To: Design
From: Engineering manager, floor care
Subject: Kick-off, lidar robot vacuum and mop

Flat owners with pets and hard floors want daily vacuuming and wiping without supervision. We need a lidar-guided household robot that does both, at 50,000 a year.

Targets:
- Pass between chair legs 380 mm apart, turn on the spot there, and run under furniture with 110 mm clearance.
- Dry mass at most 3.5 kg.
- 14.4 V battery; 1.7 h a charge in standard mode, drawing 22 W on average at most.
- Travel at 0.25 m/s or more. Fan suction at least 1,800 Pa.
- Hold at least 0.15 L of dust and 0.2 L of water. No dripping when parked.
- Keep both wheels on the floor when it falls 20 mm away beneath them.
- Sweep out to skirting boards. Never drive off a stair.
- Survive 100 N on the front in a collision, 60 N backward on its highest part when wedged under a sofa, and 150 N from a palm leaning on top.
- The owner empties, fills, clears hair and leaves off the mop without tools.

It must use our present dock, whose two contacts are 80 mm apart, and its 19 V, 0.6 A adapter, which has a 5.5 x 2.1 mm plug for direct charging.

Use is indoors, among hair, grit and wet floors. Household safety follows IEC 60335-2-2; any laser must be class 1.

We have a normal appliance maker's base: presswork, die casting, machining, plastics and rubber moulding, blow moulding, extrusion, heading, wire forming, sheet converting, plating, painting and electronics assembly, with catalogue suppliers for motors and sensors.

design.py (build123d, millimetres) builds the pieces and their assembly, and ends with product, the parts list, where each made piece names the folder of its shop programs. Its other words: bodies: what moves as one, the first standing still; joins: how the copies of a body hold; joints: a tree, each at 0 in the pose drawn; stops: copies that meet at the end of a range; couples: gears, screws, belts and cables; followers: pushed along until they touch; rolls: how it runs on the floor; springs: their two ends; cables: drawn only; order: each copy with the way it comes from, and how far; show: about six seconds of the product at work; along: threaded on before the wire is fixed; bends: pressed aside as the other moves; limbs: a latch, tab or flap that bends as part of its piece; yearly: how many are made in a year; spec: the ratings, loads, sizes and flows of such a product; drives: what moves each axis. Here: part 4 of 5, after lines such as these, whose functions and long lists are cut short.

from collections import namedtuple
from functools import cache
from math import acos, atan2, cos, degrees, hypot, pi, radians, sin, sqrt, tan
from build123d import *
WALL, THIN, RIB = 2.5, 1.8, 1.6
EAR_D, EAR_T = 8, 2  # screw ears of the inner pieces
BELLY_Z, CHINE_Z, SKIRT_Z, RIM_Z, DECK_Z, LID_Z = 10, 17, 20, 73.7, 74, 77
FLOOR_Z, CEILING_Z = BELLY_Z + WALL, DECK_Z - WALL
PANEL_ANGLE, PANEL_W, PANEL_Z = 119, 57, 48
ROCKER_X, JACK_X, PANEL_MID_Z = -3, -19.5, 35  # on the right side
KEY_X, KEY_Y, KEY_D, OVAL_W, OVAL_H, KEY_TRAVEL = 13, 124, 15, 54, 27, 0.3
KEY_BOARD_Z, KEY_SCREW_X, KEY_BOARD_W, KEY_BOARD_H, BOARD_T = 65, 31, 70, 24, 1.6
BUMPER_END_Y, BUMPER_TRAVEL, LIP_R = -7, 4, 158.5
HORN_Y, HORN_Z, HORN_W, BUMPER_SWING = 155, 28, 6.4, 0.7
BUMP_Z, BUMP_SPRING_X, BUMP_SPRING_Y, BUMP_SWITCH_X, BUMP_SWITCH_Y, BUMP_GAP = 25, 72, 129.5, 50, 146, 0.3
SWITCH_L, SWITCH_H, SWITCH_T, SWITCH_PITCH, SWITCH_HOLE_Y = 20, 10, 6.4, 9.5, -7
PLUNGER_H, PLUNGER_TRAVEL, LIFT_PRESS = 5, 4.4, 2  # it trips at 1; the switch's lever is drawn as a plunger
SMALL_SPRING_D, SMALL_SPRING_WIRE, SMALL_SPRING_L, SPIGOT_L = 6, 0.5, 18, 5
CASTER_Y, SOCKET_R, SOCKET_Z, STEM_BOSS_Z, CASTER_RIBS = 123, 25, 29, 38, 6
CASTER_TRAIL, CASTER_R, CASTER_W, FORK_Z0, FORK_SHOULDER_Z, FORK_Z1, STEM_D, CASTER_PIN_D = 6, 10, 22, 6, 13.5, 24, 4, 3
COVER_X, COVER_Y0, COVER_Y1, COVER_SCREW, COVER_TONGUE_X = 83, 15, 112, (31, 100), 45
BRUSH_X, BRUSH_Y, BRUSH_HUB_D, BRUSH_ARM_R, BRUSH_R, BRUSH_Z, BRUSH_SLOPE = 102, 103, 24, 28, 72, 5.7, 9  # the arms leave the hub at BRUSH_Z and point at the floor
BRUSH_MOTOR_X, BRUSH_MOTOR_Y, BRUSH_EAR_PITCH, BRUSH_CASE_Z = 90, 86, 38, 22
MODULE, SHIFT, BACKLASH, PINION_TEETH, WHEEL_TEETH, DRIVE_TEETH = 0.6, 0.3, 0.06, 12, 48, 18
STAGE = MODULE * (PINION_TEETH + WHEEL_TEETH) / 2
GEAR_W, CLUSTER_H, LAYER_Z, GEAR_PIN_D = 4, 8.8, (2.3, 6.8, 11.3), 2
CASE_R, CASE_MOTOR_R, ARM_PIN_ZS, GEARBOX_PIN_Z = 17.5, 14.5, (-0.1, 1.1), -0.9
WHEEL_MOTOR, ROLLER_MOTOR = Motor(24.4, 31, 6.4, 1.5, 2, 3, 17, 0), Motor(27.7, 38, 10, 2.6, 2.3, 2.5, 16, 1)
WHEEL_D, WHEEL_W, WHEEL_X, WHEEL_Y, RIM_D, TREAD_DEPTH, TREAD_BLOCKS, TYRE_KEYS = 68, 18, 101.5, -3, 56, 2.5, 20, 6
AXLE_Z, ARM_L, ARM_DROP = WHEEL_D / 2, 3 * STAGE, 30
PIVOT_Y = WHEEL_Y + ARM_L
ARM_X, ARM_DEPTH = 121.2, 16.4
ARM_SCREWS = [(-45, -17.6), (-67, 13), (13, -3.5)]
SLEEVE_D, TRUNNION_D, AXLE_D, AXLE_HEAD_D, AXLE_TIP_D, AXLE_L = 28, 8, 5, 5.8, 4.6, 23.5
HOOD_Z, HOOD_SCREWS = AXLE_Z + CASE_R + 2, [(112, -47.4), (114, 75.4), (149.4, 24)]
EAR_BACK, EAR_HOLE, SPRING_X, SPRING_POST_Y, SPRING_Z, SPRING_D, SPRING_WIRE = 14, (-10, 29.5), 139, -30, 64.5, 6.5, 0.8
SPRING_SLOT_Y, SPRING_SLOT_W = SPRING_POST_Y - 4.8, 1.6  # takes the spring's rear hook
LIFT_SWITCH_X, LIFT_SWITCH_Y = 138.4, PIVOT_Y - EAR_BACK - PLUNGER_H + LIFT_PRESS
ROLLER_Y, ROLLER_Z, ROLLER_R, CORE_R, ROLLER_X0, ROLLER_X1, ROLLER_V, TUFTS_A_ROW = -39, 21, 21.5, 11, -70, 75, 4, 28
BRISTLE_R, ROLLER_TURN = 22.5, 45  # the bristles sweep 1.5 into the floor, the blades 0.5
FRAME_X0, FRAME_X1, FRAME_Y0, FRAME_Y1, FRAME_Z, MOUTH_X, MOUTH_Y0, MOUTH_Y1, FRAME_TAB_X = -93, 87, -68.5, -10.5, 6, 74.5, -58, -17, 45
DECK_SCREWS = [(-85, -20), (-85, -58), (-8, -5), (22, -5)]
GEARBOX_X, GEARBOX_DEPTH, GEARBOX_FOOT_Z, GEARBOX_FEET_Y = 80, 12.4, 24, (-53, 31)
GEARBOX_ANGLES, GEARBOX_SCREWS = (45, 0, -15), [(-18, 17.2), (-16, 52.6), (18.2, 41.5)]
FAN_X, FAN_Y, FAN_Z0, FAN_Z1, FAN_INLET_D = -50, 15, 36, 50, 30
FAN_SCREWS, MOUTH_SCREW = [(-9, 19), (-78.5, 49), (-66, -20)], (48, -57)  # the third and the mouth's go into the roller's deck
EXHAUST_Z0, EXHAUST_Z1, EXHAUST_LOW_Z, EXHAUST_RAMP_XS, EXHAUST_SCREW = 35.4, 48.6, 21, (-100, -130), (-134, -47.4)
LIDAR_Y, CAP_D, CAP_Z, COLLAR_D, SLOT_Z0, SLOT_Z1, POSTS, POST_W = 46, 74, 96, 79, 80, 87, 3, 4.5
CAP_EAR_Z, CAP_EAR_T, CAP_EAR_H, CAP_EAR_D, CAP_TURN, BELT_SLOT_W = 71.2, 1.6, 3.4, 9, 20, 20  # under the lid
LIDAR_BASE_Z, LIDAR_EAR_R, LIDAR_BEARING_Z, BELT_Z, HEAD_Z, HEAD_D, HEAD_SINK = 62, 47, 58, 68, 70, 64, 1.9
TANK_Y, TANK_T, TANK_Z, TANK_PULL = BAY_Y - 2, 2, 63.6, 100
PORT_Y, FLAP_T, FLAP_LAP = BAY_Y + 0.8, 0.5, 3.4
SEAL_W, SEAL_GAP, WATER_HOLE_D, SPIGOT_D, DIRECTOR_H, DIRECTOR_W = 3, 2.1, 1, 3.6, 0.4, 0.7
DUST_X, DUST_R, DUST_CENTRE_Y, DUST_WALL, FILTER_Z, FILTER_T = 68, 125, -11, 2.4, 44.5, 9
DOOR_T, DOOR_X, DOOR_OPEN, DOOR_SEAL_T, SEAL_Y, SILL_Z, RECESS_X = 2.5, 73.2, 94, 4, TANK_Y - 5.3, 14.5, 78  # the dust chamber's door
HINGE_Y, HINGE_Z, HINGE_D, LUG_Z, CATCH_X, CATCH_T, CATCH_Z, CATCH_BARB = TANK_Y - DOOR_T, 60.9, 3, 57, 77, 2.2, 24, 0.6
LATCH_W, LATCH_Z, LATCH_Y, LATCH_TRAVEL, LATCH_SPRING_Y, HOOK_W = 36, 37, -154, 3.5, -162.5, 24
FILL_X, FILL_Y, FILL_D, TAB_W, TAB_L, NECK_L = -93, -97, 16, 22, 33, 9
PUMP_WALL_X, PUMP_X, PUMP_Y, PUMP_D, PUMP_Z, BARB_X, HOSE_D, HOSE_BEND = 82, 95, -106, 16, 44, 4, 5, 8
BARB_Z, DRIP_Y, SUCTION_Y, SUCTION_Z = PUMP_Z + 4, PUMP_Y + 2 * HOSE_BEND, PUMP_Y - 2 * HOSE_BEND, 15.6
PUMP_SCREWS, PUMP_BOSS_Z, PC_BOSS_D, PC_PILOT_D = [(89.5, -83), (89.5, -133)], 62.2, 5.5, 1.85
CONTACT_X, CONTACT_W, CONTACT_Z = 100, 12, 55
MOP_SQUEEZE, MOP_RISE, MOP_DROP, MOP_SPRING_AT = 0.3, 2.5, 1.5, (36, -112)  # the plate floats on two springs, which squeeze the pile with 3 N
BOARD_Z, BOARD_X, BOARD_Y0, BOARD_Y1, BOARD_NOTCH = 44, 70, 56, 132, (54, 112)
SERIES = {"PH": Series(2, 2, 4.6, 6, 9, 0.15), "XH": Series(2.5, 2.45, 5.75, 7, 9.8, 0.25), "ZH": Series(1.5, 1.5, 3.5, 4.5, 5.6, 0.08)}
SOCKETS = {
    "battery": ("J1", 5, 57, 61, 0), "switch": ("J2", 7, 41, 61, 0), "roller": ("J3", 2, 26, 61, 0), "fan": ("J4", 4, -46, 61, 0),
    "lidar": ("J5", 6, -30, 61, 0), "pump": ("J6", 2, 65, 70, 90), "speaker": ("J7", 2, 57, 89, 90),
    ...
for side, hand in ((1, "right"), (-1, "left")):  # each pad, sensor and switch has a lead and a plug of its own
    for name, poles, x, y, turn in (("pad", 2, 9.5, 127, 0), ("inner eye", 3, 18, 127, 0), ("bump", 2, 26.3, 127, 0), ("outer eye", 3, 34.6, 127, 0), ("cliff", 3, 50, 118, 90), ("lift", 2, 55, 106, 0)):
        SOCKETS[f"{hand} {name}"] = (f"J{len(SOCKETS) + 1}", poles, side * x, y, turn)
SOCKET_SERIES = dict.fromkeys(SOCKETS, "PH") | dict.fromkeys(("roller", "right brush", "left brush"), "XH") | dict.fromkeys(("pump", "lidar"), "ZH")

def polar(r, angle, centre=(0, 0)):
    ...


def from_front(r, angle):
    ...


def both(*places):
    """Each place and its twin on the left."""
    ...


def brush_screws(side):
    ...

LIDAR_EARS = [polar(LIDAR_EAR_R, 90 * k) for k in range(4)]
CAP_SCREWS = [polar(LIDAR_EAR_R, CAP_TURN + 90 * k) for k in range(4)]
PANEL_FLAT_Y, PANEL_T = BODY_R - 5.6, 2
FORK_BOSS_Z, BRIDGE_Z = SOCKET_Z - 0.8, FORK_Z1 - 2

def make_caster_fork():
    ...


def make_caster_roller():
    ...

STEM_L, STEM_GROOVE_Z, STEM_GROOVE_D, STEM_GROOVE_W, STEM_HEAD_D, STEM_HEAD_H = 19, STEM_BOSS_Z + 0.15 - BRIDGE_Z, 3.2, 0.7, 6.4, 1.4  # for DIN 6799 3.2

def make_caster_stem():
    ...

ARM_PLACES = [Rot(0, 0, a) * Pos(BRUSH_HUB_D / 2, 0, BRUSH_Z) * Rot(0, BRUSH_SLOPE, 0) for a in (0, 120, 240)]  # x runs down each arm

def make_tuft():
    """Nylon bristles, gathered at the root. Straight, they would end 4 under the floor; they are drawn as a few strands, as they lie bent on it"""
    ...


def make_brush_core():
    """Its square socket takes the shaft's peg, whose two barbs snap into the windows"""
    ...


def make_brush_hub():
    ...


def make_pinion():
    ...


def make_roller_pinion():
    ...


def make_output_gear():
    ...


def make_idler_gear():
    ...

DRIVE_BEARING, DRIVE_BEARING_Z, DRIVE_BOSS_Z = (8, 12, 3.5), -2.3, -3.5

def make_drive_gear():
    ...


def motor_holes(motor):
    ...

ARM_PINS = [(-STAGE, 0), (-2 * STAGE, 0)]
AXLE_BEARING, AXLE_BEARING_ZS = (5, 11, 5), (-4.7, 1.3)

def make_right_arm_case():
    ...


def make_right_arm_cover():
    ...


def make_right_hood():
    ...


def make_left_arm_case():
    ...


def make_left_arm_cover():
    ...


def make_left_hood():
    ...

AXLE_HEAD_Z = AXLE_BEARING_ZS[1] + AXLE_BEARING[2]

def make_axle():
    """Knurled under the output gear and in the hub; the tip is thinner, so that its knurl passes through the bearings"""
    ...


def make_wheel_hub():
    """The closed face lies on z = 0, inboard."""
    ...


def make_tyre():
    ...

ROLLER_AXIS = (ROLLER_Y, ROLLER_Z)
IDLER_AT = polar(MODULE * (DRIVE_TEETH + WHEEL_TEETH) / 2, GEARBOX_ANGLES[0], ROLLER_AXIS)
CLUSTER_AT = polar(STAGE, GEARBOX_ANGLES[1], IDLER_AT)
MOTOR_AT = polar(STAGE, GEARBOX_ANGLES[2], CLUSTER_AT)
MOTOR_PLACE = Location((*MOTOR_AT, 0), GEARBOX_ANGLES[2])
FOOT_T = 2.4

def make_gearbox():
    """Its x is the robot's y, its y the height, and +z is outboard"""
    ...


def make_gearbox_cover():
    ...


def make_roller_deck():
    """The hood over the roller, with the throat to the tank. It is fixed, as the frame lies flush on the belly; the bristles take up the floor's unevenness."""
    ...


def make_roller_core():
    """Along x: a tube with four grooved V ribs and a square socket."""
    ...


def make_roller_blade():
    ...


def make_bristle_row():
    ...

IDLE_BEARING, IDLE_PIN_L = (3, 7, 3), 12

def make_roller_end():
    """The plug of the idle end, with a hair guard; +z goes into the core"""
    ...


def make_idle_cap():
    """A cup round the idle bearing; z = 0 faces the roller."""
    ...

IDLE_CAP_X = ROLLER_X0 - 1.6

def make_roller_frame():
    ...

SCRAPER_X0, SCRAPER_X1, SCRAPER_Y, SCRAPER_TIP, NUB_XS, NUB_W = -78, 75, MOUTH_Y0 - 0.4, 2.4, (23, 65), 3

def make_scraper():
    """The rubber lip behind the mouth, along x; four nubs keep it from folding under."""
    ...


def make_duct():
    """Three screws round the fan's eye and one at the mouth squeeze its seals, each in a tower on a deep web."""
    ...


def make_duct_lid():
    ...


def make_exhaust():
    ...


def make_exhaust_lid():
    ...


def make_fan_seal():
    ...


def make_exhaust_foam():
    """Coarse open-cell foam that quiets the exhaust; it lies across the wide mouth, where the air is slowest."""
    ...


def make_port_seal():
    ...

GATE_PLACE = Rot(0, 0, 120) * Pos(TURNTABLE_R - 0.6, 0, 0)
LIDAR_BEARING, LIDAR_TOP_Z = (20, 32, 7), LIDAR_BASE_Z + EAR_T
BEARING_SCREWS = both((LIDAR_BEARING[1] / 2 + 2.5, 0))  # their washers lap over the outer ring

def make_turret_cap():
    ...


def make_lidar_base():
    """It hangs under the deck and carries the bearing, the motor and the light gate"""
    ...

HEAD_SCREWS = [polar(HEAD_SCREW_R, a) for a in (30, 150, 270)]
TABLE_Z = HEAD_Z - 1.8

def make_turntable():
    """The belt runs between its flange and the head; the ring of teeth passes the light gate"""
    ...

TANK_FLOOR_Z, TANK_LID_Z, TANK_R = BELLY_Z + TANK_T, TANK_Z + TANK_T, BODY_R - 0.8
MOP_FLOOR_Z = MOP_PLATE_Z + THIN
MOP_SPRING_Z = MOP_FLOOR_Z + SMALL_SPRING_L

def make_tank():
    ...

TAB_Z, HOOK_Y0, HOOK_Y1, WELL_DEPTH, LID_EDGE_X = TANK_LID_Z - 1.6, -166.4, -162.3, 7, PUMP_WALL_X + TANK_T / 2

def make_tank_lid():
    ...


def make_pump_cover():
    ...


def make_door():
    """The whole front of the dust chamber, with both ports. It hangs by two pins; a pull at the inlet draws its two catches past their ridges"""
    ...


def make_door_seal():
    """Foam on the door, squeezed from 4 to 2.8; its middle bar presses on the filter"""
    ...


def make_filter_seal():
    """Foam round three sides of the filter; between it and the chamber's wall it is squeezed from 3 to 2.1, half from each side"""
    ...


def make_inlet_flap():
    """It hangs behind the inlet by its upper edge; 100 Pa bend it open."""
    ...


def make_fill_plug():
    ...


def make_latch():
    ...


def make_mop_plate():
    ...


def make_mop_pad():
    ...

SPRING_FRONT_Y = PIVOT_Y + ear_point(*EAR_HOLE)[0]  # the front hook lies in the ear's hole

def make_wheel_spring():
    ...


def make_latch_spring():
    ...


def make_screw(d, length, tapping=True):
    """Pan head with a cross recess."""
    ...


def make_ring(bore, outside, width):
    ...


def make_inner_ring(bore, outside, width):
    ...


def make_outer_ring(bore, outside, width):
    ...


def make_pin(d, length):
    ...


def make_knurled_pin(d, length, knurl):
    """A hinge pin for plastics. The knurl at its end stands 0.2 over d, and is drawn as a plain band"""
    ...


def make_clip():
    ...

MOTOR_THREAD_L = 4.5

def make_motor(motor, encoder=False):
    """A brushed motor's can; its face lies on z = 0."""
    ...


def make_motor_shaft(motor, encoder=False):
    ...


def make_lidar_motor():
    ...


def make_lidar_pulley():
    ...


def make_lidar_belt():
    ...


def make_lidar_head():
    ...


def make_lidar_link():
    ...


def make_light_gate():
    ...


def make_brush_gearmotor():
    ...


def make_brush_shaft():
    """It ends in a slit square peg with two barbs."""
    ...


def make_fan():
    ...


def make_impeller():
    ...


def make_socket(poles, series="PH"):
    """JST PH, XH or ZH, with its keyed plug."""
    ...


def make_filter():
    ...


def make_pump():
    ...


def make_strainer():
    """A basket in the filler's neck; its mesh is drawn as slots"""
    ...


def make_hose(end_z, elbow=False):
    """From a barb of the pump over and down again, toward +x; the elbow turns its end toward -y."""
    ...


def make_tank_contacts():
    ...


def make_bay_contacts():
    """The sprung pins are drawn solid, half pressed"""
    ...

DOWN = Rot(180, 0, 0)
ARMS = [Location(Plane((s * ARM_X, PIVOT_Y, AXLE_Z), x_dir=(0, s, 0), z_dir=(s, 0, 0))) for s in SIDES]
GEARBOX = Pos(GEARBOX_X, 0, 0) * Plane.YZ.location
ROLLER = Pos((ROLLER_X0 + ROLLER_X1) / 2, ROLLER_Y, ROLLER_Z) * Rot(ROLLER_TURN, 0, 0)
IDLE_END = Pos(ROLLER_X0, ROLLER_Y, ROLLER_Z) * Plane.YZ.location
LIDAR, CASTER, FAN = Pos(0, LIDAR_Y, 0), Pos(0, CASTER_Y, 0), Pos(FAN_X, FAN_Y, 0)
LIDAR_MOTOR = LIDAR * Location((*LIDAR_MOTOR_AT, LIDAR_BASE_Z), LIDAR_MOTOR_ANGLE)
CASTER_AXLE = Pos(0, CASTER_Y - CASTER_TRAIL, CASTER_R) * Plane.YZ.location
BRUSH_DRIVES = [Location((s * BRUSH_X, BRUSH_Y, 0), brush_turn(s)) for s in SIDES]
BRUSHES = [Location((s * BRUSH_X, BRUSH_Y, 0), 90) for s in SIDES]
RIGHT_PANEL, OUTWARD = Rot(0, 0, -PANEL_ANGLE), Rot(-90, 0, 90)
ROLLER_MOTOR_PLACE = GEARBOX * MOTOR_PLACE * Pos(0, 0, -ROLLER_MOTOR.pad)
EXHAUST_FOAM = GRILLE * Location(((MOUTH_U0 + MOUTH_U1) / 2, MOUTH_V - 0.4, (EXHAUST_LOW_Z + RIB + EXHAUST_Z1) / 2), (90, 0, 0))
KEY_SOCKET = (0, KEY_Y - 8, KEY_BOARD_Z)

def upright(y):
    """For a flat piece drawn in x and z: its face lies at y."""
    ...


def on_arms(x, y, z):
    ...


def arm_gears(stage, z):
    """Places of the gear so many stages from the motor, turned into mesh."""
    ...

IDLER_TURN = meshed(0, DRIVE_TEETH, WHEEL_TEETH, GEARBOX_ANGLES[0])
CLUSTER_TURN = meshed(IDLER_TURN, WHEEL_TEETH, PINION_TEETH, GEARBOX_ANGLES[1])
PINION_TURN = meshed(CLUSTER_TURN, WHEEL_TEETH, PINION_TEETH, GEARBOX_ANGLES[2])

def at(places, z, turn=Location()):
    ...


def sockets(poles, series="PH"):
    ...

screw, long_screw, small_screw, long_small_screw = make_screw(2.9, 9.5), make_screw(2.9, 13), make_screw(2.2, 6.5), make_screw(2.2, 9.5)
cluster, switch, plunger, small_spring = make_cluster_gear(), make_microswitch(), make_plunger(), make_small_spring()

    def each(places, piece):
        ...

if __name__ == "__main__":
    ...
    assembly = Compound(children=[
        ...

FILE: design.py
        *each(sockets(4) + [Pos(*KEY_SOCKET) * DOWN], make_socket(4)),  # Four-pole socket
        *each(sockets(5), make_socket(5)),  # Five-pole socket
        *each(sockets(6), make_socket(6)),  # Six-pole socket
        *each(sockets(7), make_socket(7)),  # Seven-pole socket
        *each(sockets(2, "XH"), make_socket(2, "XH")),  # Two-pole XH socket
        *each(sockets(2, "ZH"), make_socket(2, "ZH")),  # Two-pole ZH socket
        *each(sockets(6, "ZH"), make_socket(6, "ZH")),  # Six-pole ZH socket
        CASTER * make_caster_fork(),  # Caster fork-1
        CASTER * Pos(0, 0, BRIDGE_Z) * make_caster_stem(),  # Caster stem-1
        CASTER * Pos(0, 0, FORK_BOSS_Z) * make_ring(4.3, 9, 0.8),  # Caster washer-1
        CASTER * Pos(0, 0, BRIDGE_Z + STEM_GROOVE_Z) * make_clip(),  # Caster clip-1
        CASTER_AXLE * make_caster_roller(),  # Caster roller-1
        CASTER_AXLE * Pos(0, 0, -14) * make_pin(CASTER_PIN_D, 28),  # Caster pin-1
        ARMS[0] * make_right_arm_case(),  # Right arm case-1
        ARMS[1] * make_left_arm_case(),  # Left arm case-1
        ARMS[0] * make_right_arm_cover(),  # Right arm cover-1
        ARMS[1] * make_left_arm_cover(),  # Left arm cover-1
        *each([p for xy in ARM_SCREWS for p in on_arms(*xy, ARM_DEPTH + THIN)], long_small_screw),  # Arm screw
        *each(ARMS, make_motor(WHEEL_MOTOR, True)),  # Wheel motor
        *each(ARMS, make_motor_shaft(WHEEL_MOTOR, True)),  # Wheel rotor
        *each([arm * p for arm in ARMS for p in at(motor_holes(WHEEL_MOTOR), THIN)], make_screw(3, 5, False)),  # Wheel motor screw
        *each(arm_gears(0, LAYER_Z[0] - 0.2), make_pinion()),  # Pinion
        *each(arm_gears(1, LAYER_Z[0]) + arm_gears(2, LAYER_Z[1]) + [GEARBOX * Location((*CLUSTER_AT, LAYER_Z[0]), CLUSTER_TURN)], cluster),  # Cluster gear
        *each([p for xy, z in zip(ARM_PINS, ARM_PIN_ZS) for p in on_arms(*xy, z)], make_pin(GEAR_PIN_D, 16)),  # Arm pin
        *each(arm_gears(3, LAYER_Z[2]), make_output_gear()),  # Output gear
        *each(on_arms(-ARM_L, 0, AXLE_HEAD_Z), make_axle()),  # Axle
        *each([p for z in AXLE_BEARING_ZS for p in on_arms(-ARM_L, 0, z)], make_outer_ring(*AXLE_BEARING)),  # Axle bearing outer
        *each([p for z in AXLE_BEARING_ZS for p in on_arms(-ARM_L, 0, z)], make_inner_ring(*AXLE_BEARING)),  # Axle bearing inner
        *each(on_arms(-ARM_L, 0, AXLE_BEARING_ZS[0] + AXLE_BEARING[2]), make_ring(AXLE_D + 0.05, 6.9, 1)),  # Axle spacer
        *each(on_arms(-ARM_L, 0, WHEEL_X - ARM_X), make_wheel_hub()),  # Wheel hub
        *each(on_arms(-ARM_L, 0, WHEEL_X - ARM_X), make_tyre()),  # Tyre
        Location() * make_right_hood(),  # Right hood-1
        Location() * make_left_hood(),  # Left hood-1
        *each(at(both(*HOOD_SCREWS), AXLE_Z + EAR_T), screw),  # Hood screw
        *each(at(both((SPRING_X, SPRING_SLOT_Y)), SPRING_Z, Rot(-90, 0, 0)), make_wheel_spring()),  # Wheel spring
        *each(BRUSH_DRIVES, make_brush_gearmotor()),  # Brush gearmotor
        *each(BRUSHES, make_brush_shaft()),  # Brush shaft
        *each(at(brush_screws(1) + brush_screws(-1), BRUSH_CASE_Z + EAR_T), screw),  # Gearmotor screw
        *each(BRUSHES, make_brush_core()),  # Brush core
        *each(BRUSHES, make_brush_hub()),  # Brush hub
        *each([brush * arm for brush in BRUSHES for arm in ARM_PLACES], make_tuft()),  # Tuft
        GEARBOX * make_gearbox(),  # Roller gearbox-1
        GEARBOX * make_gearbox_cover(),  # Gearbox cover-1
        *each([GEARBOX * p for p in at(GEARBOX_SCREWS, GEARBOX_DEPTH + THIN)], small_screw),  # Gearbox screw
        *each(at([(GEARBOX_X + GEARBOX_DEPTH / 2, y) for y in GEARBOX_FEET_Y], GEARBOX_FOOT_Z + FOOT_T), screw),  # Foot screw
        ROLLER_MOTOR_PLACE * make_motor(ROLLER_MOTOR),  # Roller motor-1
        ROLLER_MOTOR_PLACE * make_motor_shaft(ROLLER_MOTOR),  # Roller rotor-1
        *each([GEARBOX * MOTOR_PLACE * p for p in at(motor_holes(ROLLER_MOTOR), THIN)], make_screw(2.5, 6, False)),  # Roller motor screw
        GEARBOX * Location((*MOTOR_AT, LAYER_Z[0] - 0.2), PINION_TURN) * make_roller_pinion(),  # Roller pinion-1
        *each([GEARBOX * p for p in at([CLUSTER_AT, IDLER_AT], GEARBOX_PIN_Z)], make_pin(GEAR_PIN_D, 14)),  # Gearbox pin
        GEARBOX * Location((*IDLER_AT, LAYER_Z[1]), IDLER_TURN) * make_idler_gear(),  # Idler gear-1
        GEARBOX * Pos(*ROLLER_AXIS, 0) * make_drive_gear(),  # Drive gear-1
        GEARBOX * Pos(*ROLLER_AXIS, DRIVE_BEARING_Z) * make_outer_ring(*DRIVE_BEARING),  # Drive bearing outer-1
        GEARBOX * Pos(*ROLLER_AXIS, DRIVE_BEARING_Z) * make_inner_ring(*DRIVE_BEARING),  # Drive bearing inner-1
        Location() * make_roller_deck(),  # Roller deck-1
        *each(at(DECK_SCREWS, ROLLER_Z + EAR_T), screw),  # Deck screw
        ROLLER * make_roller_core(),  # Roller core-1
        *each([ROLLER * Rot(a, 0, 0) for a in (0, 180)], make_bristle_row()),  # Bristle row
        *each([ROLLER * Rot(a, 0, 0) for a in (90, 270)], make_roller_blade()),  # Roller blade
        IDLE_END * make_roller_end(),  # Roller end-1
        IDLE_END * Pos(0, 0, -7.3) * make_knurled_pin(IDLE_BEARING[0], IDLE_PIN_L, 4),  # Idle pin-1
        IDLE_END * Pos(0, 0, -1.8 - IDLE_BEARING[2]) * make_outer_ring(*IDLE_BEARING),  # Idle bearing outer-1
        IDLE_END * Pos(0, 0, -1.8 - IDLE_BEARING[2]) * make_inner_ring(*IDLE_BEARING),  # Idle bearing inner-1
        IDLE_END * Pos(0, 0, IDLE_CAP_X - ROLLER_X0) * make_idle_cap(),  # Idle cap-1
        Location() * make_roller_frame(),  # Roller frame-1
        Pos(0, SCRAPER_Y, FRAME_Z) * make_scraper(),  # Scraper-1
        FAN * make_fan(),  # Fan housing-1
        FAN * make_impeller(),  # Impeller-1
        FAN * Pos(0, 0, FAN_Z1) * make_fan_seal(),  # Fan seal-1
        Location() * make_duct(),  # Duct-1
        Location() * make_duct_lid(),  # Duct lid-1
        *each(at(FAN_SCREWS, FAN_Z1 + EAR_T), long_screw),  # Fan screw
        Pos(*MOUTH_SCREW, FAN_Z1 + EAR_T) * screw,  # Duct screw-1
        upright(PORT_Y) * make_port_seal(),  # Port seal-1
        Location() * make_exhaust(),  # Exhaust-1
        Location() * make_exhaust_lid(),  # Exhaust lid-1
        EXHAUST_FOAM * make_exhaust_foam(),  # Exhaust foam-1
        Pos(*EXHAUST_SCREW, EXHAUST_Z0 + RIB) * screw,  # Exhaust screw-1
        LIDAR * Rot(0, 0, CAP_TURN) * make_turret_cap(),  # Turret cap-1
        *each([LIDAR * p for p in at(CAP_SCREWS, CAP_EAR_Z + CAP_EAR_T)], small_screw),  # Turret screw
        LIDAR * make_lidar_base(),  # Lidar base-1
        *each([LIDAR * p for p in at(LIDAR_EARS, LIDAR_BASE_Z, DOWN)], screw),  # Lidar screw
        LIDAR * Pos(0, 0, LIDAR_BEARING_Z) * make_outer_ring(*LIDAR_BEARING),  # Lidar bearing outer-1
        LIDAR * Pos(0, 0, LIDAR_BEARING_Z) * make_inner_ring(*LIDAR_BEARING),  # Lidar bearing inner-1
        LIDAR * make_turntable(),  # Turntable-1
        LIDAR * make_lidar_head(),  # Lidar head-1
        *each([LIDAR * p for p in at(HEAD_SCREWS, TABLE_Z + HEAD_SINK, DOWN)], small_screw),  # Head screw
        *each([LIDAR * p for p in at(BEARING_SCREWS, LIDAR_BEARING_Z + LIDAR_BEARING[2])], make_ring(2.7, 6, 0.5)),  # Bearing washer
        *each([LIDAR * p for p in at(BEARING_SCREWS, LIDAR_BEARING_Z + LIDAR_BEARING[2] + 0.5)], small_screw),  # Bearing screw
        LIDAR * make_lidar_link(),  # Lidar link-1
        LIDAR * GATE_PLACE * make_light_gate(),  # Light gate-1
        LIDAR_MOTOR * make_lidar_motor(),  # Lidar motor-1
        LIDAR_MOTOR * make_lidar_pulley(),  # Lidar pulley-1
        *each([LIDAR_MOTOR * p for p in at([(0, 9), (0, -9)], EAR_T)], make_screw(2, 4, False)),  # Lidar motor screw
        LIDAR * Pos(0, 0, BELT_Z) * make_lidar_belt(),  # Lidar belt-1
        Location() * make_tank(),  # Tank-1
        Location() * make_tank_lid(),  # Tank lid-1
        Location() * make_pump_cover(),  # Pump cover-1
        *each(at(PUMP_SCREWS, PUMP_BOSS_Z + 1.5), small_screw),  # Pump screw
        Location() * make_door(),  # Door-1
        upright(HINGE_Y) * make_door_seal(),  # Door seal-1
        Pos(0, 0, FILTER_Z) * make_filter(),  # Filter-1
        Pos(0, 0, FILTER_Z + (FILTER_T - SEAL_W) / 2) * make_filter_seal(),  # Filter seal-1
        Location() * make_fill_plug(),  # Fill plug-1
        Location() * make_latch(),  # Latch-1
        Pos(0, LATCH_SPRING_Y, TANK_FLOOR_Z) * make_latch_spring(),  # Latch spring-1
        upright(HINGE_Y) * make_inlet_flap(),  # Inlet flap-1
        Pos(PUMP_X, PUMP_Y, 0) * make_pump(),  # Pump-1
        Pos(FILL_X, FILL_Y, TAB_Z - NECK_L) * make_strainer(),  # Strainer-1
        Location((PUMP_X + BARB_X, PUMP_Y, 0), -90) * make_hose(SUCTION_Z, True),  # Suction hose-1

        Location((PUMP_X - BARB_X, PUMP_Y, 0), 90) * make_hose(TANK_FLOOR_Z + 1),  # Drip hose-1
        Pos(CONTACT_X, 0, 0) * make_tank_contacts(),  # Tank contacts-1
        Pos(CONTACT_X, 0, 0) * make_bay_contacts(),  # Bay contacts-1
        Location() * make_mop_plate(),  # Mop plate-1
        *each(at(both(MOP_SPRING_AT), MOP_FLOOR_Z), small_spring),  # Mop spring
        Location() * make_mop_pad(),  # Mop pad-1
    ])


# ---------------------------------------------------------------- product

def made(folder, material, finish, **more):
    return {"folder": folder, "material": material, "finish": finish, **more}


def bought(name, finish, grams, **more):
    return {"bought": name, "finish": finish, "grams": grams, **more}


def named(piece, *numbers):
    return [f"{piece}-{n}" for n in numbers]


def first(piece, count):
    return named(piece, *range(1, count + 1))


def ones(*pieces):
    return [f"{piece}-1" for piece in pieces]


def tapped(d, pitch, apart, depth):
    return [{"male": False, "d": d, "pitch": pitch, "from": [0, y, 0], "to": [0, y, -depth]} for y in (apart / 2, -apart / 2)]


def hinge(name, on, place, axis, **more):
    return {"name": name, "type": "hinge", "on": on, "moves": name, "at": list(place), "axis": axis, **more}


def slide(name, on, place, axis, travel, **more):
    return {"name": name, "type": "slide", "on": on, "moves": name, "at": list(place), "axis": axis, "range": [0, travel], **more}


def put(copies, way=None, travel=40, **more):
    return {"put": [copies] if isinstance(copies, str) else copies, **({"from": way, "travel": travel} if way else {}), **more}


def group(name, *steps):
    return {"group": name, "steps": list(steps)}


X, Y, Z, BACK, BELOW, LEFT = [1, 0, 0], [0, 1, 0], [0, 0, 1], [0, -1, 0], [0, 0, -1], [-1, 0, 0]
WHITE, BLACK, GREY, ORANGE, SMOKE, IVORY = "#f4f4f4 plastic", "#1b1b1d plastic", "#8e9092 plastic", "#f09a1e plastic", "#5f7f92 clear plastic", "#ece7d8 plastic"
POM = "acetal (POM)"
HANDS = [(1, "right", 1), (2, "left", -1)]  # number of the copies, name, side
WHEEL_MOTOR_NAME = "brushed DC motor 370, 14.4 V 4 W 5100 rpm, with Hall encoder and knurled shaft"
ROLLER_MOTOR_NAME = "brushed DC motor 385, 14.4 V 8 W 8400 rpm, 3.6 ohm, with knurled shaft"
LIDAR_MOTOR_NAME = "brushed DC motor 300, 5 V 0.3 W 2100 rpm, with pulley"
GEARMOTOR = "DC gear motor for a side brush, 14.4 V 1.5 W, 40:1, 160 rpm"
BLOWER = "brushless motor with blower fan and driver, 14.4 V 20 W 18000 rpm 2000 Pa"
MICROSWITCH, TACT = "subminiature microswitch 20 x 10 x 6.4 with lever, 1 A", "tact switch 6 x 6 x 5"
MR128 = "ball bearing MR128ZZ 8 x 12 x 3.5"
SOCKET_PIECES = {(2, "PH"): "Two-pole socket", (3, "PH"): "Three-pole socket", (4, "PH"): "Four-pole socket", (5, "PH"): "Five-pole socket", (6, "PH"): "Six-pole socket",
                 (7, "PH"): "Seven-pole socket", (2, "XH"): "Two-pole XH socket", (2, "ZH"): "Two-pole ZH socket", (6, "ZH"): "Six-pole ZH socket"}

pieces = {
    "Chassis": made("chassis", "PC-ABS", BLACK),
    "Top shell": made("top_shell", "ABS", WHITE),
    "Trim ring": made("trim_ring", "ABS", "#b27880 paint"),
    "Lid": made("lid", "ABS", WHITE),
    "Grille": made("grille", "ABS", GREY),
    "Switch panel": made("switch_panel", "ABS", GREY),
    "Button": made("button", "PC", "#a9abad plastic"),
    "Bumper": made("bumper", "ABS", WHITE),
    "Bumper window": made("window", "PC", "#0c0c10 plastic"),
    "Bottom strip": made("bottom_strip", "ABS", BLACK),
    **{name: made("small_spring", "stainless steel 304", "stainless steel") for name in ("Bumper spring", "Mop spring")},
    "Charging pad": made("charging_pad", "brass C260", "nickel", set=True),
    "Battery cover": made("battery_cover", "PC-ABS", BLACK),
    "Main board": made("main_board", "FR4", "green plastic"),
    "Key board": made("key_board", "FR4", "green plastic"),
    "Caster fork": made("caster_fork", POM, BLACK),
    "Caster stem": made("caster_stem", "stainless steel 304", "stainless steel"),
    "Caster roller": made("caster_roller", "PA6", "#2a2c30 plastic"),
    "Right arm case": made("right_arm_case", "ABS", BLACK),
    "Left arm case": made("left_arm_case", "ABS", BLACK),
    "Right arm cover": made("right_arm_cover", "ABS", BLACK),
    "Left arm cover": made("left_arm_cover", "ABS", BLACK),
    "Right hood": made("right_hood", "PC-ABS", BLACK),
    "Left hood": made("left_hood", "PC-ABS", BLACK),
    "Pinion": made("pinion", "brass C360", "brass"),
    "Roller pinion": made("roller_pinion", "brass C360", "brass"),
    "Cluster gear": made("cluster_gear", POM, IVORY),
    "Output gear": made("output_gear", "PA6", IVORY),
    "Idler gear": made("idler_gear", "PA6", IVORY),
    "Drive gear": made("drive_gear", POM, IVORY),
    "Axle": made("axle", "stainless steel 304", "stainless steel"),
    "Wheel hub": made("wheel_hub", "ABS", BLACK),
    "Tyre": made("tyre", "TPE", "black rubber"),
    "Wheel spring": made("wheel_spring", "spring steel", "steel"),
    "Brush core": made("brush_core", "PA6", ORANGE),
    "Brush hub": made("brush_hub", "TPE", ORANGE),
    "Roller gearbox": made("gearbox", "PC-ABS", BLACK),
    "Gearbox cover": made("gearbox_cover", "PA6", BLACK),
    "Roller deck": made("roller_deck", "PC-ABS", BLACK),
    "Roller core": made("roller_core", "ABS", "#d9c832 plastic"),
    "Roller blade": made("roller_blade", "rubber NR", "black rubber"),
    "Roller end": made("roller_end", "ABS", ORANGE),
    "Idle cap": made("idle_cap", "ABS", ORANGE),
    "Roller frame": made("roller_frame", "ABS", ORANGE),
    "Scraper": made("scraper", "rubber EPDM", "black rubber"),
    "Duct": made("duct", "PC-ABS", GREY),
    "Duct lid": made("duct_lid", "PC-ABS", GREY),
    "Exhaust": made("exhaust", "PC-ABS", GREY),
    "Exhaust lid": made("exhaust_lid", "PC-ABS", GREY),
    "Exhaust foam": made("exhaust_foam", "foam", "black foam"),
    "Fan seal": made("fan_seal", "foam", "black foam"),
    "Grille seal": made("grille_seal", "foam", "black foam"),
    "Door seal": made("door_seal", "foam", "black foam"),
    "Filter seal": made("filter_seal", "foam", "black foam"),
    "Port seal": made("port_seal", "foam", "black foam"),
    "Turret cap": made("turret_cap", "PC-ABS", WHITE),
    "Lidar base": made("lidar_base", "ABS", BLACK),
    "Turntable": made("turntable", POM, BLACK),
    "Tank": made("tank", "PC", SMOKE),
    "Tank lid": made("tank_lid", "PC", SMOKE),
    "Pump cover": made("pump_cover", "PC", SMOKE),
    "Door": made("door", "PC", SMOKE),
    "Mop plate": made("mop_plate", "ABS", SMOKE),
    "Mop pad": made("mop_pad", "fabric", "#74b6e2 fabric"),
    "Inlet flap": made("inlet_flap", "rubber EPDM", "black rubber"),
    "Fill plug": made("fill_plug", "silicone", "#4aa3e8 rubber"),
    "Latch": made("latch", POM, "#e0821a plastic"),
    "Latch spring": made("latch_spring", "stainless steel 304", "stainless steel"),
    **{name: {"bought": "TAPPING 2.9x9.5"} for name in ("Cover screw", "Board screw", "Hood screw", "Gearmotor screw", "Foot screw", "Deck screw", "Duct screw", "Exhaust screw", "Lidar screw")},
    **{name: {"bought": "TAPPING 2.9x13"} for name in ("Shell screw", "Fan screw")},
    **{name: {"bought": "TAPPING 2.2x6.5"} for name in ("Key board screw", "Sensor screw", "Gearbox screw", "Head screw", "Bearing screw", "Turret screw")},
    **{name: {"bought": "TAPPING 2.2x9.5"} for name in ("Strip screw", "Arm screw")},
    "Switch screw": {"bought": "TAPPING 2.2x13"},
    "Pump screw": {"bought": "TAPPING 2.2x6.5 A2"},
    "Wheel motor screw": {"bought": "ISO7045 M3x5"},  # this and the next two have a thread-locking patch
    "Roller motor screw": {"bought": "ISO7045 M2.5x6"},
    "Lidar motor screw": {"bought": "ISO7045 M2x4"},
    "Arm pin": {"bought": "ISO2338 2x16"},
    "Gearbox pin": {"bought": "ISO2338 2x14"},
    "Idle pin": bought("stainless steel pin 3 x 12, knurled at one end", "stainless steel", 0.7, material="stainless steel 304"),
    "Caster pin": bought("stainless steel pin 3 x 28", "stainless steel", 1.6, material="stainless steel 304"),
    "Axle spacer": bought("steel spacer ring 5 x 7 x 1", "steel", 0.15, material="mild steel S235"),
    "Caster washer": {"bought": "ISO7089 M4"},
    "Bearing washer": {"bought": "ISO7089 M2.5"},
    "Caster clip": {"bought": "DIN6799 3.2"},
    "Power switch": {"bought": "SWITCH rocker"},
    "Charging jack": {"bought": "JACK 5.5x2.1"},
    "Jack nut": {"bought": "ISO4035 M8x1"},
    **{f"{name} bearing {ring}": {"bought": f"BEARING {size}"} for name, size in (("Axle", 685), ("Idle", 683), ("Lidar", 6804)) for ring in ("outer", "inner")},
    "Drive bearing outer": bought(MR128, "steel", 0.7),
    "Drive bearing inner": bought(MR128, "steel", 0.4),
    "Wheel motor": bought(WHEEL_MOTOR_NAME, "zinc steel", 57, threads=tapped(WHEEL_MOTOR.screw_d, 0.5, WHEEL_MOTOR.screw_pitch, MOTOR_THREAD_L)),
    "Wheel rotor": bought(WHEEL_MOTOR_NAME, "blackened steel", 3),
    "Roller motor": bought(ROLLER_MOTOR_NAME, "zinc steel", 77, threads=tapped(ROLLER_MOTOR.screw_d, 0.45, ROLLER_MOTOR.screw_pitch, MOTOR_THREAD_L)),
    "Roller rotor": bought(ROLLER_MOTOR_NAME, "steel", 1.5),
    "Lidar motor": bought(LIDAR_MOTOR_NAME, "zinc steel", 21, threads=tapped(2, 0.4, 18, 3)),
    "Lidar pulley": bought(LIDAR_MOTOR_NAME, IVORY, 0.6),
    "Brush gearmotor": bought(GEARMOTOR, "#c9c9c4 plastic", 56),
    "Brush shaft": bought(GEARMOTOR, IVORY, 3),
    "Fan housing": bought(BLOWER, IVORY, 130),
    "Impeller": bought(BLOWER, GREY, 25),
    "Lidar head": bought("laser triangulation range sensor head, class 1, 785 nm, powered by induction", "#a8405e plastic", 80),
    "Lidar link": bought("induction coil and optical data link 5 V 1 W", "copper", 9),
    "Light gate": bought("slotted optical sensor module 3 mm, 5 V, open collector", BLACK, 0.5),
    "Lidar belt": bought("round rubber belt 63 x 1.5", "black rubber", 0.5, material="rubber"),
    "Battery": bought("lithium-ion battery pack 4S 18650, 14.4 V 2600 mAh, with protection board and thermistor", "#2a62c8 plastic", 200),
    "Battery connector": bought("three-pole panel connector 6 A, snap-in, socket with plug", IVORY, 2.5, material="PA6"),
    "Microswitch": bought(MICROSWITCH, BLACK, 1.6),
    "Switch plunger": bought(MICROSWITCH, "red plastic", 0.1),
    "Key switch": bought(TACT, BLACK, 0.2),
    "Key plunger": bought(TACT, BLACK, 0.05),
    "Cliff sensor": bought("infrared cliff sensor module 3.3 V, snap-in", "#0c0c10 plastic", 2.5, material="PC"),
    "Infrared sensor": bought("infrared proximity and dock sensor module 3.3 V", BLACK, 3),
    "Speaker": bought("speaker 20 mm, 8 ohm 0.5 W", "steel", 4),
    **{piece: bought(f"JST {series} connector, {n} poles, socket with plug", IVORY, SERIES[series].grams * n) for (n, series), piece in SOCKET_PIECES.items()},
    "Buffer": bought("self-adhesive rubber buffer 8 x 10, 60 Shore", "black rubber", 0.6, material="rubber"),
    "Rub strip": bought("self-adhesive rubber profile 7 x 1.3", "#26282e rubber", 5, material="rubber"),
    "Tuft": bought("nylon bristle tuft", "#7d838a plastic", 0.3, material="PA6"),
    "Bristle row": bought("nylon bristle strip", BLACK, 2.5, material="PA6"),
    "Filter": bought("filter cassette: mesh, foam and pleated HEPA filter in a frame", WHITE, 26),
    "Pump": bought("micro diaphragm water pump 5 V 1 W, 50 ml/min, with valves that hold 3 kPa", BLACK, 22),
    "Strainer": bought("mesh strainer basket 16 x 19, 0.15 mm", IVORY, 0.6, material="PP"),
    "Suction hose": bought("silicone hose 3 x 5, 73 long", "clear", 1.1, material="silicone"),
    "Drip hose": bought("silicone hose 3 x 5, 64 long", "clear", 1, material="silicone"),
    "Tank contacts": bought("two-pole contact plate connector 2 A", BLACK, 1.2),
    "Bay contacts": bought("two-pole spring-pin connector 2 A, 2 mm stroke", BLACK, 1.4),
}

ROLLER_AT, CATCH_BEND, CLIP_BEND = (0, ROLLER_Y, ROLLER_Z), 4.8, 3.4
DOOR_FREE = {"latch": LATCH_TRAVEL, "tank": TANK_PULL, "right catch": CATCH_BEND, "left catch": CATCH_BEND}
bodies = {
    "frame": [],
    "bumper": ones("Bumper", "Bumper window", "Rub strip", "Bottom strip") + first("Strip screw", 6) + first("Bumper spring", 2),
    "caster": ones("Caster fork", "Caster stem", "Caster washer", "Caster clip", "Caster pin"),
    "caster roller": ones("Caster roller"),
    "roller": ones("Roller core", "Roller end", "Idle pin", "Idle bearing inner", "Drive gear", "Drive bearing inner") + first("Bristle row", 2) + first("Roller blade", 2),
    "roller idler": ones("Idler gear"),
    "roller cluster": ["Cluster gear-5"],
    "roller rotor": ones("Roller rotor", "Roller pinion"),
    "fan": ones("Impeller"),
    "lidar": ones("Turntable", "Lidar head", "Lidar bearing inner") + first("Head screw", 3),
    "lidar rotor": ones("Lidar pulley"),
    "tank": ones("Tank", "Tank lid", "Pump cover", "Fill plug", "Latch spring", "Pump", "Strainer", "Suction hose", "Drip hose", "Tank contacts") + first("Pump screw", 2),
    "latch": ones("Latch"),
    "door": ones("Door", "Door seal", "Inlet flap"),
    "filter": ones("Filter", "Filter seal"),
    "mop": ones("Mop plate", "Mop pad") + first("Mop spring", 2),
}
joints = [
    {"name": "bumper", "type": "turn-slide", "on": "frame", "moves": "bumper", "at": [0, HORN_Y, HORN_Z], "axis": BACK, "about": Z,
     "range": {"slide": [0, BUMPER_TRAVEL], "turn": [-BUMPER_SWING, BUMPER_SWING]}, "after": {"bumper.slide": BUMPER_TRAVEL / 2}},
    hinge("caster", "frame", (0, CASTER_Y, SOCKET_Z), Z),
    hinge("caster roller", "caster", (0, CASTER_Y - CASTER_TRAIL, CASTER_R), X),
    hinge("roller", "frame", ROLLER_AT, X),
    hinge("roller idler", "frame", (GEARBOX_X, *IDLER_AT), X),
    hinge("roller cluster", "frame", (GEARBOX_X, *CLUSTER_AT), X),
    hinge("roller rotor", "frame", (GEARBOX_X, *MOTOR_AT), X),
    hinge("fan", "frame", (FAN_X, FAN_Y, FAN_Z0), Z),
    hinge("lidar", "frame", (0, LIDAR_Y, BELT_Z), Z),
    hinge("lidar rotor", "frame", LIDAR_MOTOR.position, Z),
    slide("tank", "frame", (0, TANK_Y, SKIRT_Z), BACK, TANK_PULL, comes_out=True, after={"latch": LATCH_TRAVEL}, holds_by=ones("Latch", "Top shell")),
    slide("latch", "tank", (0, LATCH_SPRING_Y, LATCH_Z), BELOW, LATCH_TRAVEL),
    hinge("door", "tank", (0, HINGE_Y, HINGE_Z), X, range=[0, DOOR_OPEN], holds_by=["right catch", "Tank-1"], after=DOOR_FREE),
    slide("filter", "tank", (0, SEAL_Y, FILTER_Z), Y, 60, comes_out=True, holds_by=ones("Filter seal", "Tank"), after={**DOOR_FREE, "door": DOOR_OPEN}),
    {**slide("mop", "tank", (0, MOP_SPRING_AT[1], MOP_FLOOR_Z), BELOW, MOP_DROP, lifted=True), "range": [-MOP_RISE, MOP_DROP]},
]
REDUCTION = WHEEL_TEETH / PINION_TEETH
couples = [
    {"follows": "roller idler", "drive": "roller", "ratio": -DRIVE_TEETH / WHEEL_TEETH, "between": ones("Idler gear", "Drive gear")},
    {"follows": "roller cluster", "drive": "roller idler", "ratio": -REDUCTION, "between": ["Cluster gear-5", "Idler gear-1"]},
    {"follows": "roller rotor", "drive": "roller cluster", "ratio": -REDUCTION, "between": ["Roller pinion-1", "Cluster gear-5"]},
    {"follows": "lidar rotor", "drive": "lidar", "between": ones("Lidar pulley", "Turntable"), "belt": "Lidar belt-1"},
]
drives = [
    {"joint": "roller", "by": ones("Roller motor", "Roller rotor"), "rated": 0.04, "peak": 0.15, "speed": 7500},  # the peak is what the bridge's 2.2 A give
    {"joint": "fan", "by": ones("Fan housing", "Impeller"), "rated": 0.008, "peak": 0.02, "speed": 108000},
    {"joint": "lidar", "by": ones("Lidar motor", "Lidar pulley"), "rated": 0.004, "peak": 0.012, "speed": 1800},
]
stops = [
    {"joint": "bumper.slide", "at": 0, "between": ones("Bottom strip", "Chassis")},
    {"joint": "bumper.slide", "at": BUMPER_TRAVEL, "between": ones("Bottom strip", "Chassis")},
    {"joint": "latch", "at": 0, "between": ones("Latch", "Tank lid")},
    {"joint": "latch", "at": LATCH_TRAVEL, "between": ones("Latch", "Tank")},
    {"joint": "door", "at": DOOR_OPEN, "between": ones("Door", "Tank lid")},
    {"joint": "mop", "at": -MOP_RISE, "between": ones("Mop plate", "Tank")},
    {"joint": "mop", "at": MOP_DROP, "between": ["right clip", "Tank-1"]},
]
springs = [{"copy": "Latch spring-1", "from": ["tank", [0, LATCH_SPRING_Y, TANK_FLOOR_Z]], "to": ["latch", [0, LATCH_SPRING_Y, LATCH_Z]]}]
followers, arm_groups = [], []
joins = [
    *[[a + "-1", b + "-1", how] for a, b, how in [
        ("Grille", "Top shell", "weld"), ("Switch panel", "Top shell", "weld"), ("Power switch", "Switch panel", "press"),
        ("Trim ring", "Top shell", "glue"), ("Lid", "Top shell", "glue"), ("Bumper window", "Bumper", "glue"), ("Rub strip", "Bumper", "glue"),
        ("Speaker", "Chassis", "glue"), ("Bay contacts", "Chassis", "glue"), ("Caster stem", "Caster fork", "press"), ("Caster pin", "Caster fork", "snap"), ("Caster clip", "Caster stem", "snap"),
        ("Drive bearing outer", "Roller gearbox", "press"), ("Roller end", "Roller core", "weld"), ("Idle pin", "Roller end", "press"),
        ("Idle bearing inner", "Idle pin", "press"), ("Idle bearing outer", "Idle cap", "press"), ("Drive bearing inner", "Drive gear", "press"),
        ("Roller frame", "Chassis", "snap"), ("Scraper", "Roller frame", "glue"),
        ("Duct lid", "Duct", "weld"), ("Exhaust lid", "Exhaust", "weld"), ("Fan seal", "Fan housing", "glue"), ("Exhaust foam", "Exhaust", "glue"),
        ("Lidar bearing outer", "Lidar base", "press"), ("Lidar bearing inner", "Turntable", "press"), ("Lidar link", "Lidar base", "glue"), ("Light gate", "Lidar base", "glue"),
        ("Grille seal", "Grille", "glue"), ("Port seal", "Roller deck", "glue"), ("Port seal", "Duct", "glue"), ("Roller pinion", "Roller rotor", "press"),
        ("Tank lid", "Tank", "weld"), ("Fill plug", "Tank lid", "press"), ("Strainer", "Tank lid", "press"), ("Door seal", "Door", "glue"), ("Inlet flap", "Door", "glue"),
        ("Filter seal", "Filter", "glue"), ("Pump", "Tank", "glue"), ("Tank contacts", "Tank", "glue"),
        ("Suction hose", "Pump", "press"), ("Suction hose", "Tank", "press"), ("Drip hose", "Pump", "press"), ("Drip hose", "Tank", "press"), ("Mop pad", "Mop plate", "glue")]],
    *[[c, "Roller gearbox-1", "press"] for c in first("Gearbox pin", 2)],
    *[[c, "Roller core-1", "glue"] for c in first("Bristle row", 2) + first("Roller blade", 2)],
    *[[c, "Chassis-1", "snap"] for c in first("Cliff sensor", 3) + ones("Battery connector")],
    *[[c, "Chassis-1", "stake"] for c in first("Charging pad", 2)],
    *[[c, "Key board-1", "solder"] for c in first("Key switch", 2) + ["Four-pole socket-3"]],
]
board_sockets = [c for kind, piece in SOCKET_PIECES.items() for c in first(piece, len(sockets(*kind)))]
joins += [[c, "Main board-1", "solder"] for c in board_sockets]

for n, hand, s in HANDS:
    case, cover, hood = ones(*[f"{hand.title()} {piece}" for piece in ("arm case", "arm cover", "hood")])
    motor, rotor, pinion_copy, first_gear, second_gear, output, axle, hub, tyre = (
        f"Wheel motor-{n}", f"Wheel rotor-{n}", f"Pinion-{n}", f"Cluster gear-{n}", f"Cluster gear-{n + 2}", f"Output gear-{n}", f"Axle-{n}", f"Wheel hub-{n}", f"Tyre-{n}")
    pins, outers, inners = (named(piece, n, n + 2) for piece in ("Arm pin", "Axle bearing outer", "Axle bearing inner"))
    motor_screws, arm_screws, tufts = named("Wheel motor screw", 2 * n - 1, 2 * n), named("Arm screw", n, n + 2, n + 4), named("Tuft", 3 * n - 2, 3 * n - 1, 3 * n)
    arm, wheel, brush = f"{hand} arm", f"{hand} wheel", f"{hand} brush"
    train = [(f"{hand} second gear", second_gear), (f"{hand} first gear", first_gear), (f"{hand} rotor", pinion_copy)]
    bodies |= {
        arm: [case, cover, motor, *pins, *outers, *motor_screws, *arm_screws],
        wheel: [hub, tyre, axle, output, f"Axle spacer-{n}", *inners],
        f"{hand} second gear": [second_gear], f"{hand} first gear": [first_gear], f"{hand} rotor": [rotor, pinion_copy],
        brush: [f"Brush shaft-{n}", f"Brush core-{n}", f"Brush hub-{n}", *tufts],
        f"{hand} button": [f"Button-{n}", f"Key plunger-{n}"],
        f"{hand} bump switch": [f"Switch plunger-{n}"], f"{hand} lift switch": [f"Switch plunger-{n + 2}"],
    }
    joints += [
        hinge(arm, "frame", (s * ARM_X, PIVOT_Y, AXLE_Z), X, range=[0, ARM_DROP], lifted=True),
        hinge(wheel, arm, (s * (WHEEL_X + WHEEL_W / 2), WHEEL_Y, AXLE_Z), X),
        *[hinge(name, arm, (s * ARM_X, WHEEL_Y + k * STAGE, AXLE_Z), X) for k, (name, _) in enumerate(train, 1)],
        hinge(brush, "frame", (s * BRUSH_X, BRUSH_Y, BELLY_Z), [0, 0, s]),
        slide(f"{hand} button", "frame", (s * KEY_X, KEY_Y, LID_Z), BELOW, KEY_TRAVEL, holds_by=[f"Key plunger-{n}", f"Key switch-{n}"]),
        slide(f"{hand} bump switch", "frame", (s * BUMP_SWITCH_X, BUMP_SWITCH_Y, BUMP_Z), BACK, PLUNGER_TRAVEL),
        slide(f"{hand} lift switch", "frame", (s * LIFT_SWITCH_X, LIFT_SWITCH_Y, HOOD_Z + SWITCH_T / 2), BACK, PLUNGER_TRAVEL),
    ]
    couples += [{"follows": name, "drive": before, "ratio": -REDUCTION, "between": [gear, mate]} for (before, mate), (name, gear) in zip([(wheel, output), *train], train)]
    drives += [
        {"joint": wheel, "by": [motor, rotor], "rated": 0.12, "peak": 0.44, "speed": 480},  # the peak is what the bridge's 0.4 A gives
        {"joint": brush, "by": [f"Brush gearmotor-{n}", f"Brush shaft-{n}"], "rated": 0.03, "peak": 0.1, "speed": 960},
    ]
    stops += [{"joint": arm, "at": 0, "between": [case, hood]}, {"joint": arm, "at": ARM_DROP, "between": [cover, hood]}]
    followers += [
        {"joint": f"{hand} bump switch", "between": [f"Switch plunger-{n}", "Bumper-1"], "toward": -1},
        {"joint": f"{hand} lift switch", "between": [f"Switch plunger-{n + 2}", cover], "toward": -1},
    ]
    springs += [
        {"copy": f"Wheel spring-{n}", "from": ["frame", [s * SPRING_X, SPRING_SLOT_Y, SPRING_Z]], "to": [arm, [s * SPRING_X, SPRING_FRONT_Y, SPRING_Z]]},
        {"copy": f"Bumper spring-{n}", "from": ["frame", [s * BUMP_SPRING_X, BUMP_SPRING_Y, BUMP_Z]], "to": ["bumper", [s * BUMP_SPRING_X, BUMP_SPRING_Y + SMALL_SPRING_L, BUMP_Z]]},
        {"copy": f"Mop spring-{n}", "from": ["mop", [s * MOP_SPRING_AT[0], MOP_SPRING_AT[1], MOP_FLOOR_Z]], "to": ["tank", [s * MOP_SPRING_AT[0], MOP_SPRING_AT[1], MOP_SPRING_Z]]},
    ]
    joins += [[a, b, "press"] for a, b in [(pinion_copy, rotor), (output, axle), (hub, axle), (f"Bumper spring-{n}", "Bumper-1"), (f"Mop spring-{n}", "Mop plate-1"),
                                           (f"Microswitch-{n + 2}", hood), *((c, case) for c in pins + outers), *((c, axle) for c in inners)]]
    joins += [[tyre, hub, "overmould"], [f"Brush core-{n}", f"Brush shaft-{n}", "snap"], [f"Buffer-{n}", "Chassis-1", "glue"]] + [[f"Brush hub-{n}", c, "overmould"] for c in [f"Brush core-{n}", *tufts]]
    outboard, inboard = [s, 0, 0], [-s, 0, 0]
    arm_groups += [
        group(wheel, put(hub), put(tyre, outboard)),
        group(f"{hand} axle", put(axle), put([outers[1], inners[1]], inboard), put(f"Axle spacer-{n}", inboard)),
        # the wheel is pressed on while the axle's head is still open to the anvil
        group(arm, put(case), put([outers[0], inners[0]], inboard), put(f"@{hand} axle", outboard, 50), put("@" + wheel, inboard, 50), put([motor, rotor], inboard, 50), put(motor_screws, outboard),
              put(pinion_copy, outboard), put(pins, outboard), put(first_gear, outboard), put(second_gear, outboard), put(output, outboard), put(cover, outboard), put(arm_screws, outboard)),
        group(brush, put(f"Brush core-{n}"), put(f"Brush hub-{n}", BELOW), *[put(c, list((BRUSHES[n - 1] * place).x_axis.direction), 20) for c, place in zip(tufts, ARM_PLACES)]),
    ]

PANEL_OUT = [*from_front(1, PANEL_ANGLE), 0]
order = [
    *arm_groups,
    group("caster wheel", put("Caster roller-1"), put("Caster pin-1", X)),
    group("caster", put("Caster fork-1"), put("Caster stem-1", BELOW), put("@caster wheel", BELOW), put("Caster washer-1", Z)),
    group("roller drive", put("Roller gearbox-1"), put(ones("Drive bearing outer", "Drive bearing inner"), X), put(ones("Roller motor", "Roller rotor"), LEFT), put(first("Roller motor screw", 2), X), put("Roller pinion-1", X),
          put(first("Gearbox pin", 2), X), put("Cluster gear-5", X), put("Drive gear-1", X), put("Idler gear-1", X), put("Gearbox cover-1", X), put(first("Gearbox screw", 3), X)),
    group("roller", put("Roller core-1"), *[put(row, [0, *polar(1, ROLLER_TURN + 90 * k)]) for k, row in enumerate(("Bristle row-1", "Roller blade-1", "Bristle row-2", "Roller blade-2"), 1)],
          put("Roller end-1", LEFT), put("Idle pin-1", LEFT),
          put(ones("Idle bearing outer", "Idle bearing inner"), LEFT), put("Idle cap-1", LEFT)),
    group("roller frame", put("Roller frame-1"), put("Scraper-1", BELOW)),
    group("duct", put("Duct-1"), put("Duct lid-1", Z)),
    group("exhaust", put("Exhaust-1"), put("Exhaust foam-1", Z), put("Exhaust lid-1", Z)),
    group("main board", put("Main board-1"), put(board_sockets, Z)),
    group("key board", put("Key board-1"), put(["Key switch-1", "Key plunger-1"], Z), put(["Key switch-2", "Key plunger-2"], Z), put("Four-pole socket-3", BELOW)),
    group("lidar head", put("Lidar head-1"), put("Turntable-1", BELOW), put(first("Head screw", 3), BELOW)),
    group("lidar", put("Lidar base-1"), put("Lidar link-1", Z), put("Light gate-1", BELOW), put(ones("Lidar bearing outer", "Lidar bearing inner"), Z), put(ones("Lidar motor", "Lidar pulley"), BELOW),
          put(first("Bearing washer", 2), Z), put(first("Lidar motor screw", 2) + first("Bearing screw", 2), Z), put("@lidar head", Z), put("Lidar belt-1", in_place="wound")),
    group("switch panel", put("Switch panel-1"), put(ones("Power switch", "Charging jack"), PANEL_OUT), put("Jack nut-1", [-v for v in PANEL_OUT], 20)),
    group("grille", put("Grille-1"), put("Grille seal-1", [*from_front(-1, -PANEL_ANGLE), 0])),
    group("top", put("Top shell-1"), put("@grille", BELOW), put("@switch panel", BELOW), put(first("Button", 2), BELOW), put("@key board", BELOW, 60), put(first("Key board screw", 2), BELOW),
          put("@lidar", BELOW, 80), put(first("Lidar screw", 4), BELOW)),
    group("bumper", put("Bumper-1"), put("Bumper window-1", Y, 150), put("Rub strip-1", Y, 150), put(first("Bumper spring", 2), BACK)),
    group("filter", put("Filter-1"), put("Filter seal-1", BELOW)),
    group("door", put("Door-1"), put("Inlet flap-1", BACK), put("Door seal-1", BACK)),
    group("mop", put("Mop plate-1"), put(first("Mop spring", 2), Z), put("Mop pad-1", BELOW)),
    group("tank", put("Tank-1"), put("Latch spring-1", Z, 60), put("Latch-1", Z), put("@filter", Y, 70), put("@door", path=[[0, 0, 4.8], [0, 30, 0]], turn={"at": [0, HINGE_Y, HINGE_Z], "axis": X, "angle": 90}), put("Tank lid-1", Z),
          put(ones("Pump", "Tank contacts"), Z, 60), put(ones("Suction hose", "Drip hose"), Z, 60), put("Pump cover-1", Z), put(first("Pump screw", 2), Z),
          put("Strainer-1", Z), put("Fill plug-1", Z)),
    put("Chassis-1"),
    put(first("Charging pad", 2) + first("Cliff sensor", 3) + ones("Battery connector"), BELOW),
    put("@caster", BELOW), put("Caster clip-1", LEFT, 10),
    put(ones("Speaker", "Bay contacts"), Z, 70),
    *[put([f"Microswitch-{n}", f"Switch plunger-{n}"], Z) for n in (1, 2)], put(first("Switch screw", 2), Z),
    put("@roller drive", Z, 70), put(first("Foot screw", 2), Z, 60), put("Roller deck-1", Z, 70), put(first("Deck screw", 4), Z, 60),
    *[put([f"Brush gearmotor-{n}", f"Brush shaft-{n}"], Z, 70) for n in (1, 2)], put(first("Gearmotor screw", 4), Z, 60),
    put(ones("Fan housing", "Impeller"), Z, 60), put("Fan seal-1", Z), put("@duct", Z), put(first("Fan screw", 3) + ones("Duct screw"), Z), put("Port seal-1", BACK),
    put("@exhaust", Z, 50), put("Exhaust screw-1", Z),
    put(first("Infrared sensor", 5), Z), put(first("Sensor screw", 5), Z), put(first("Buffer", 2), Y, 20),
    put("@right arm", Z, 80), put("@left arm", Z, 80), put(ones("Right hood", "Left hood"), Z), put(first("Hood screw", 6), Z, 50),
    *[put([f"Microswitch-{n}", f"Switch plunger-{n}"], Z, 20) for n in (3, 4)], put(first("Wheel spring", 2), Z, 20),
    put("@main board", Z), put(first("Board screw", 4), Z),
    put("@tank", BACK, TANK_PULL), put("@top", Z, 70), put(first("Shell screw", 6), BELOW, 60),
    put("@bumper", Y, 180), put("Bottom strip-1", BELOW), put(first("Strip screw", 6), BELOW),
    put("Turret cap-1", Z), put(first("Turret screw", 4), Z), put("Trim ring-1", Z), put("Lid-1", Z),
    put("Battery-1", BELOW), put("Battery cover-1", path=[[0, 4, -0.4], [0, 0, -30]], turn={"at": [0, COVER_Y0, FLOOR_Z], "axis": X, "angle": -12}), put(first("Cover screw", 2), BELOW),
    put("@roller", path=[[-4.3, 0, 0], [0, 0, -60]]), put("@roller frame", BELOW),
    put("@right brush", BELOW), put("@left brush", BELOW), put("@mop", BELOW),
]

WIRE_D, SENSOR_LEAD_D, POWER_D, LOW_Z, HIGH_Z = 1.2, 1.6, 1.8, 59.5, 63
FINE_WIRE_D = 1.0  # AWG 26, for the contacts of JST ZH


def lead(d, colour, *corners, on="frame", to=None):
    """A wire or a bundle; its corners are rounded to three diameters."""
    points = [Vector(*c) for c in corners]
    ways = [(b - a).normalized() for a, b in zip(points, points[1:])]
    through = [(points[0], ways[0])]
    for k in range(1, len(ways)):
        back = 3 * d * tan(radians(ways[k - 1].get_angle(ways[k]) / 2))
        through += [(points[k] - ways[k - 1] * back, ways[k - 1]), (points[k] + ways[k] * back, ways[k])]
    through = [t for t, following in zip(through, through[1:] + [(points[-1],)]) if t is through[0] or (following[0] - t[0]).dot(t[1]) > 0.5]
    stations = [[on, [round(v, 2) for v in p], [round(v, 3) for v in way]] for p, way in through + [(points[-1], ways[-1])]]
    stations[-1][0] = to or on
    return {"d": d, "finish": f"{colour} rubber", "through": stations}


def plug(name, pole, rise):
    """Out of a plug on the main board, so many pitches from its middle, and up to a level."""
    x, y, turn = SOCKETS[name][2:]
    series = SERIES[SOCKET_SERIES[name]]
    x, y = polar(series.pitch * pole, turn, (x, y))
    return [(x, y, BOARD_Z + BOARD_T + series.mated_h), (x, y, rise)]


def down_to(x, y, z, level):
    return [(x, y, level), (x, y, z)]


GATE_AT = tuple((LIDAR * GATE_PLACE).position)[:2]


def behind_panel(x, depth, z):
    return tuple((RIGHT_PANEL * Pos(x, PANEL_FLAT_Y - depth, PANEL_MID_Z + z)).position)
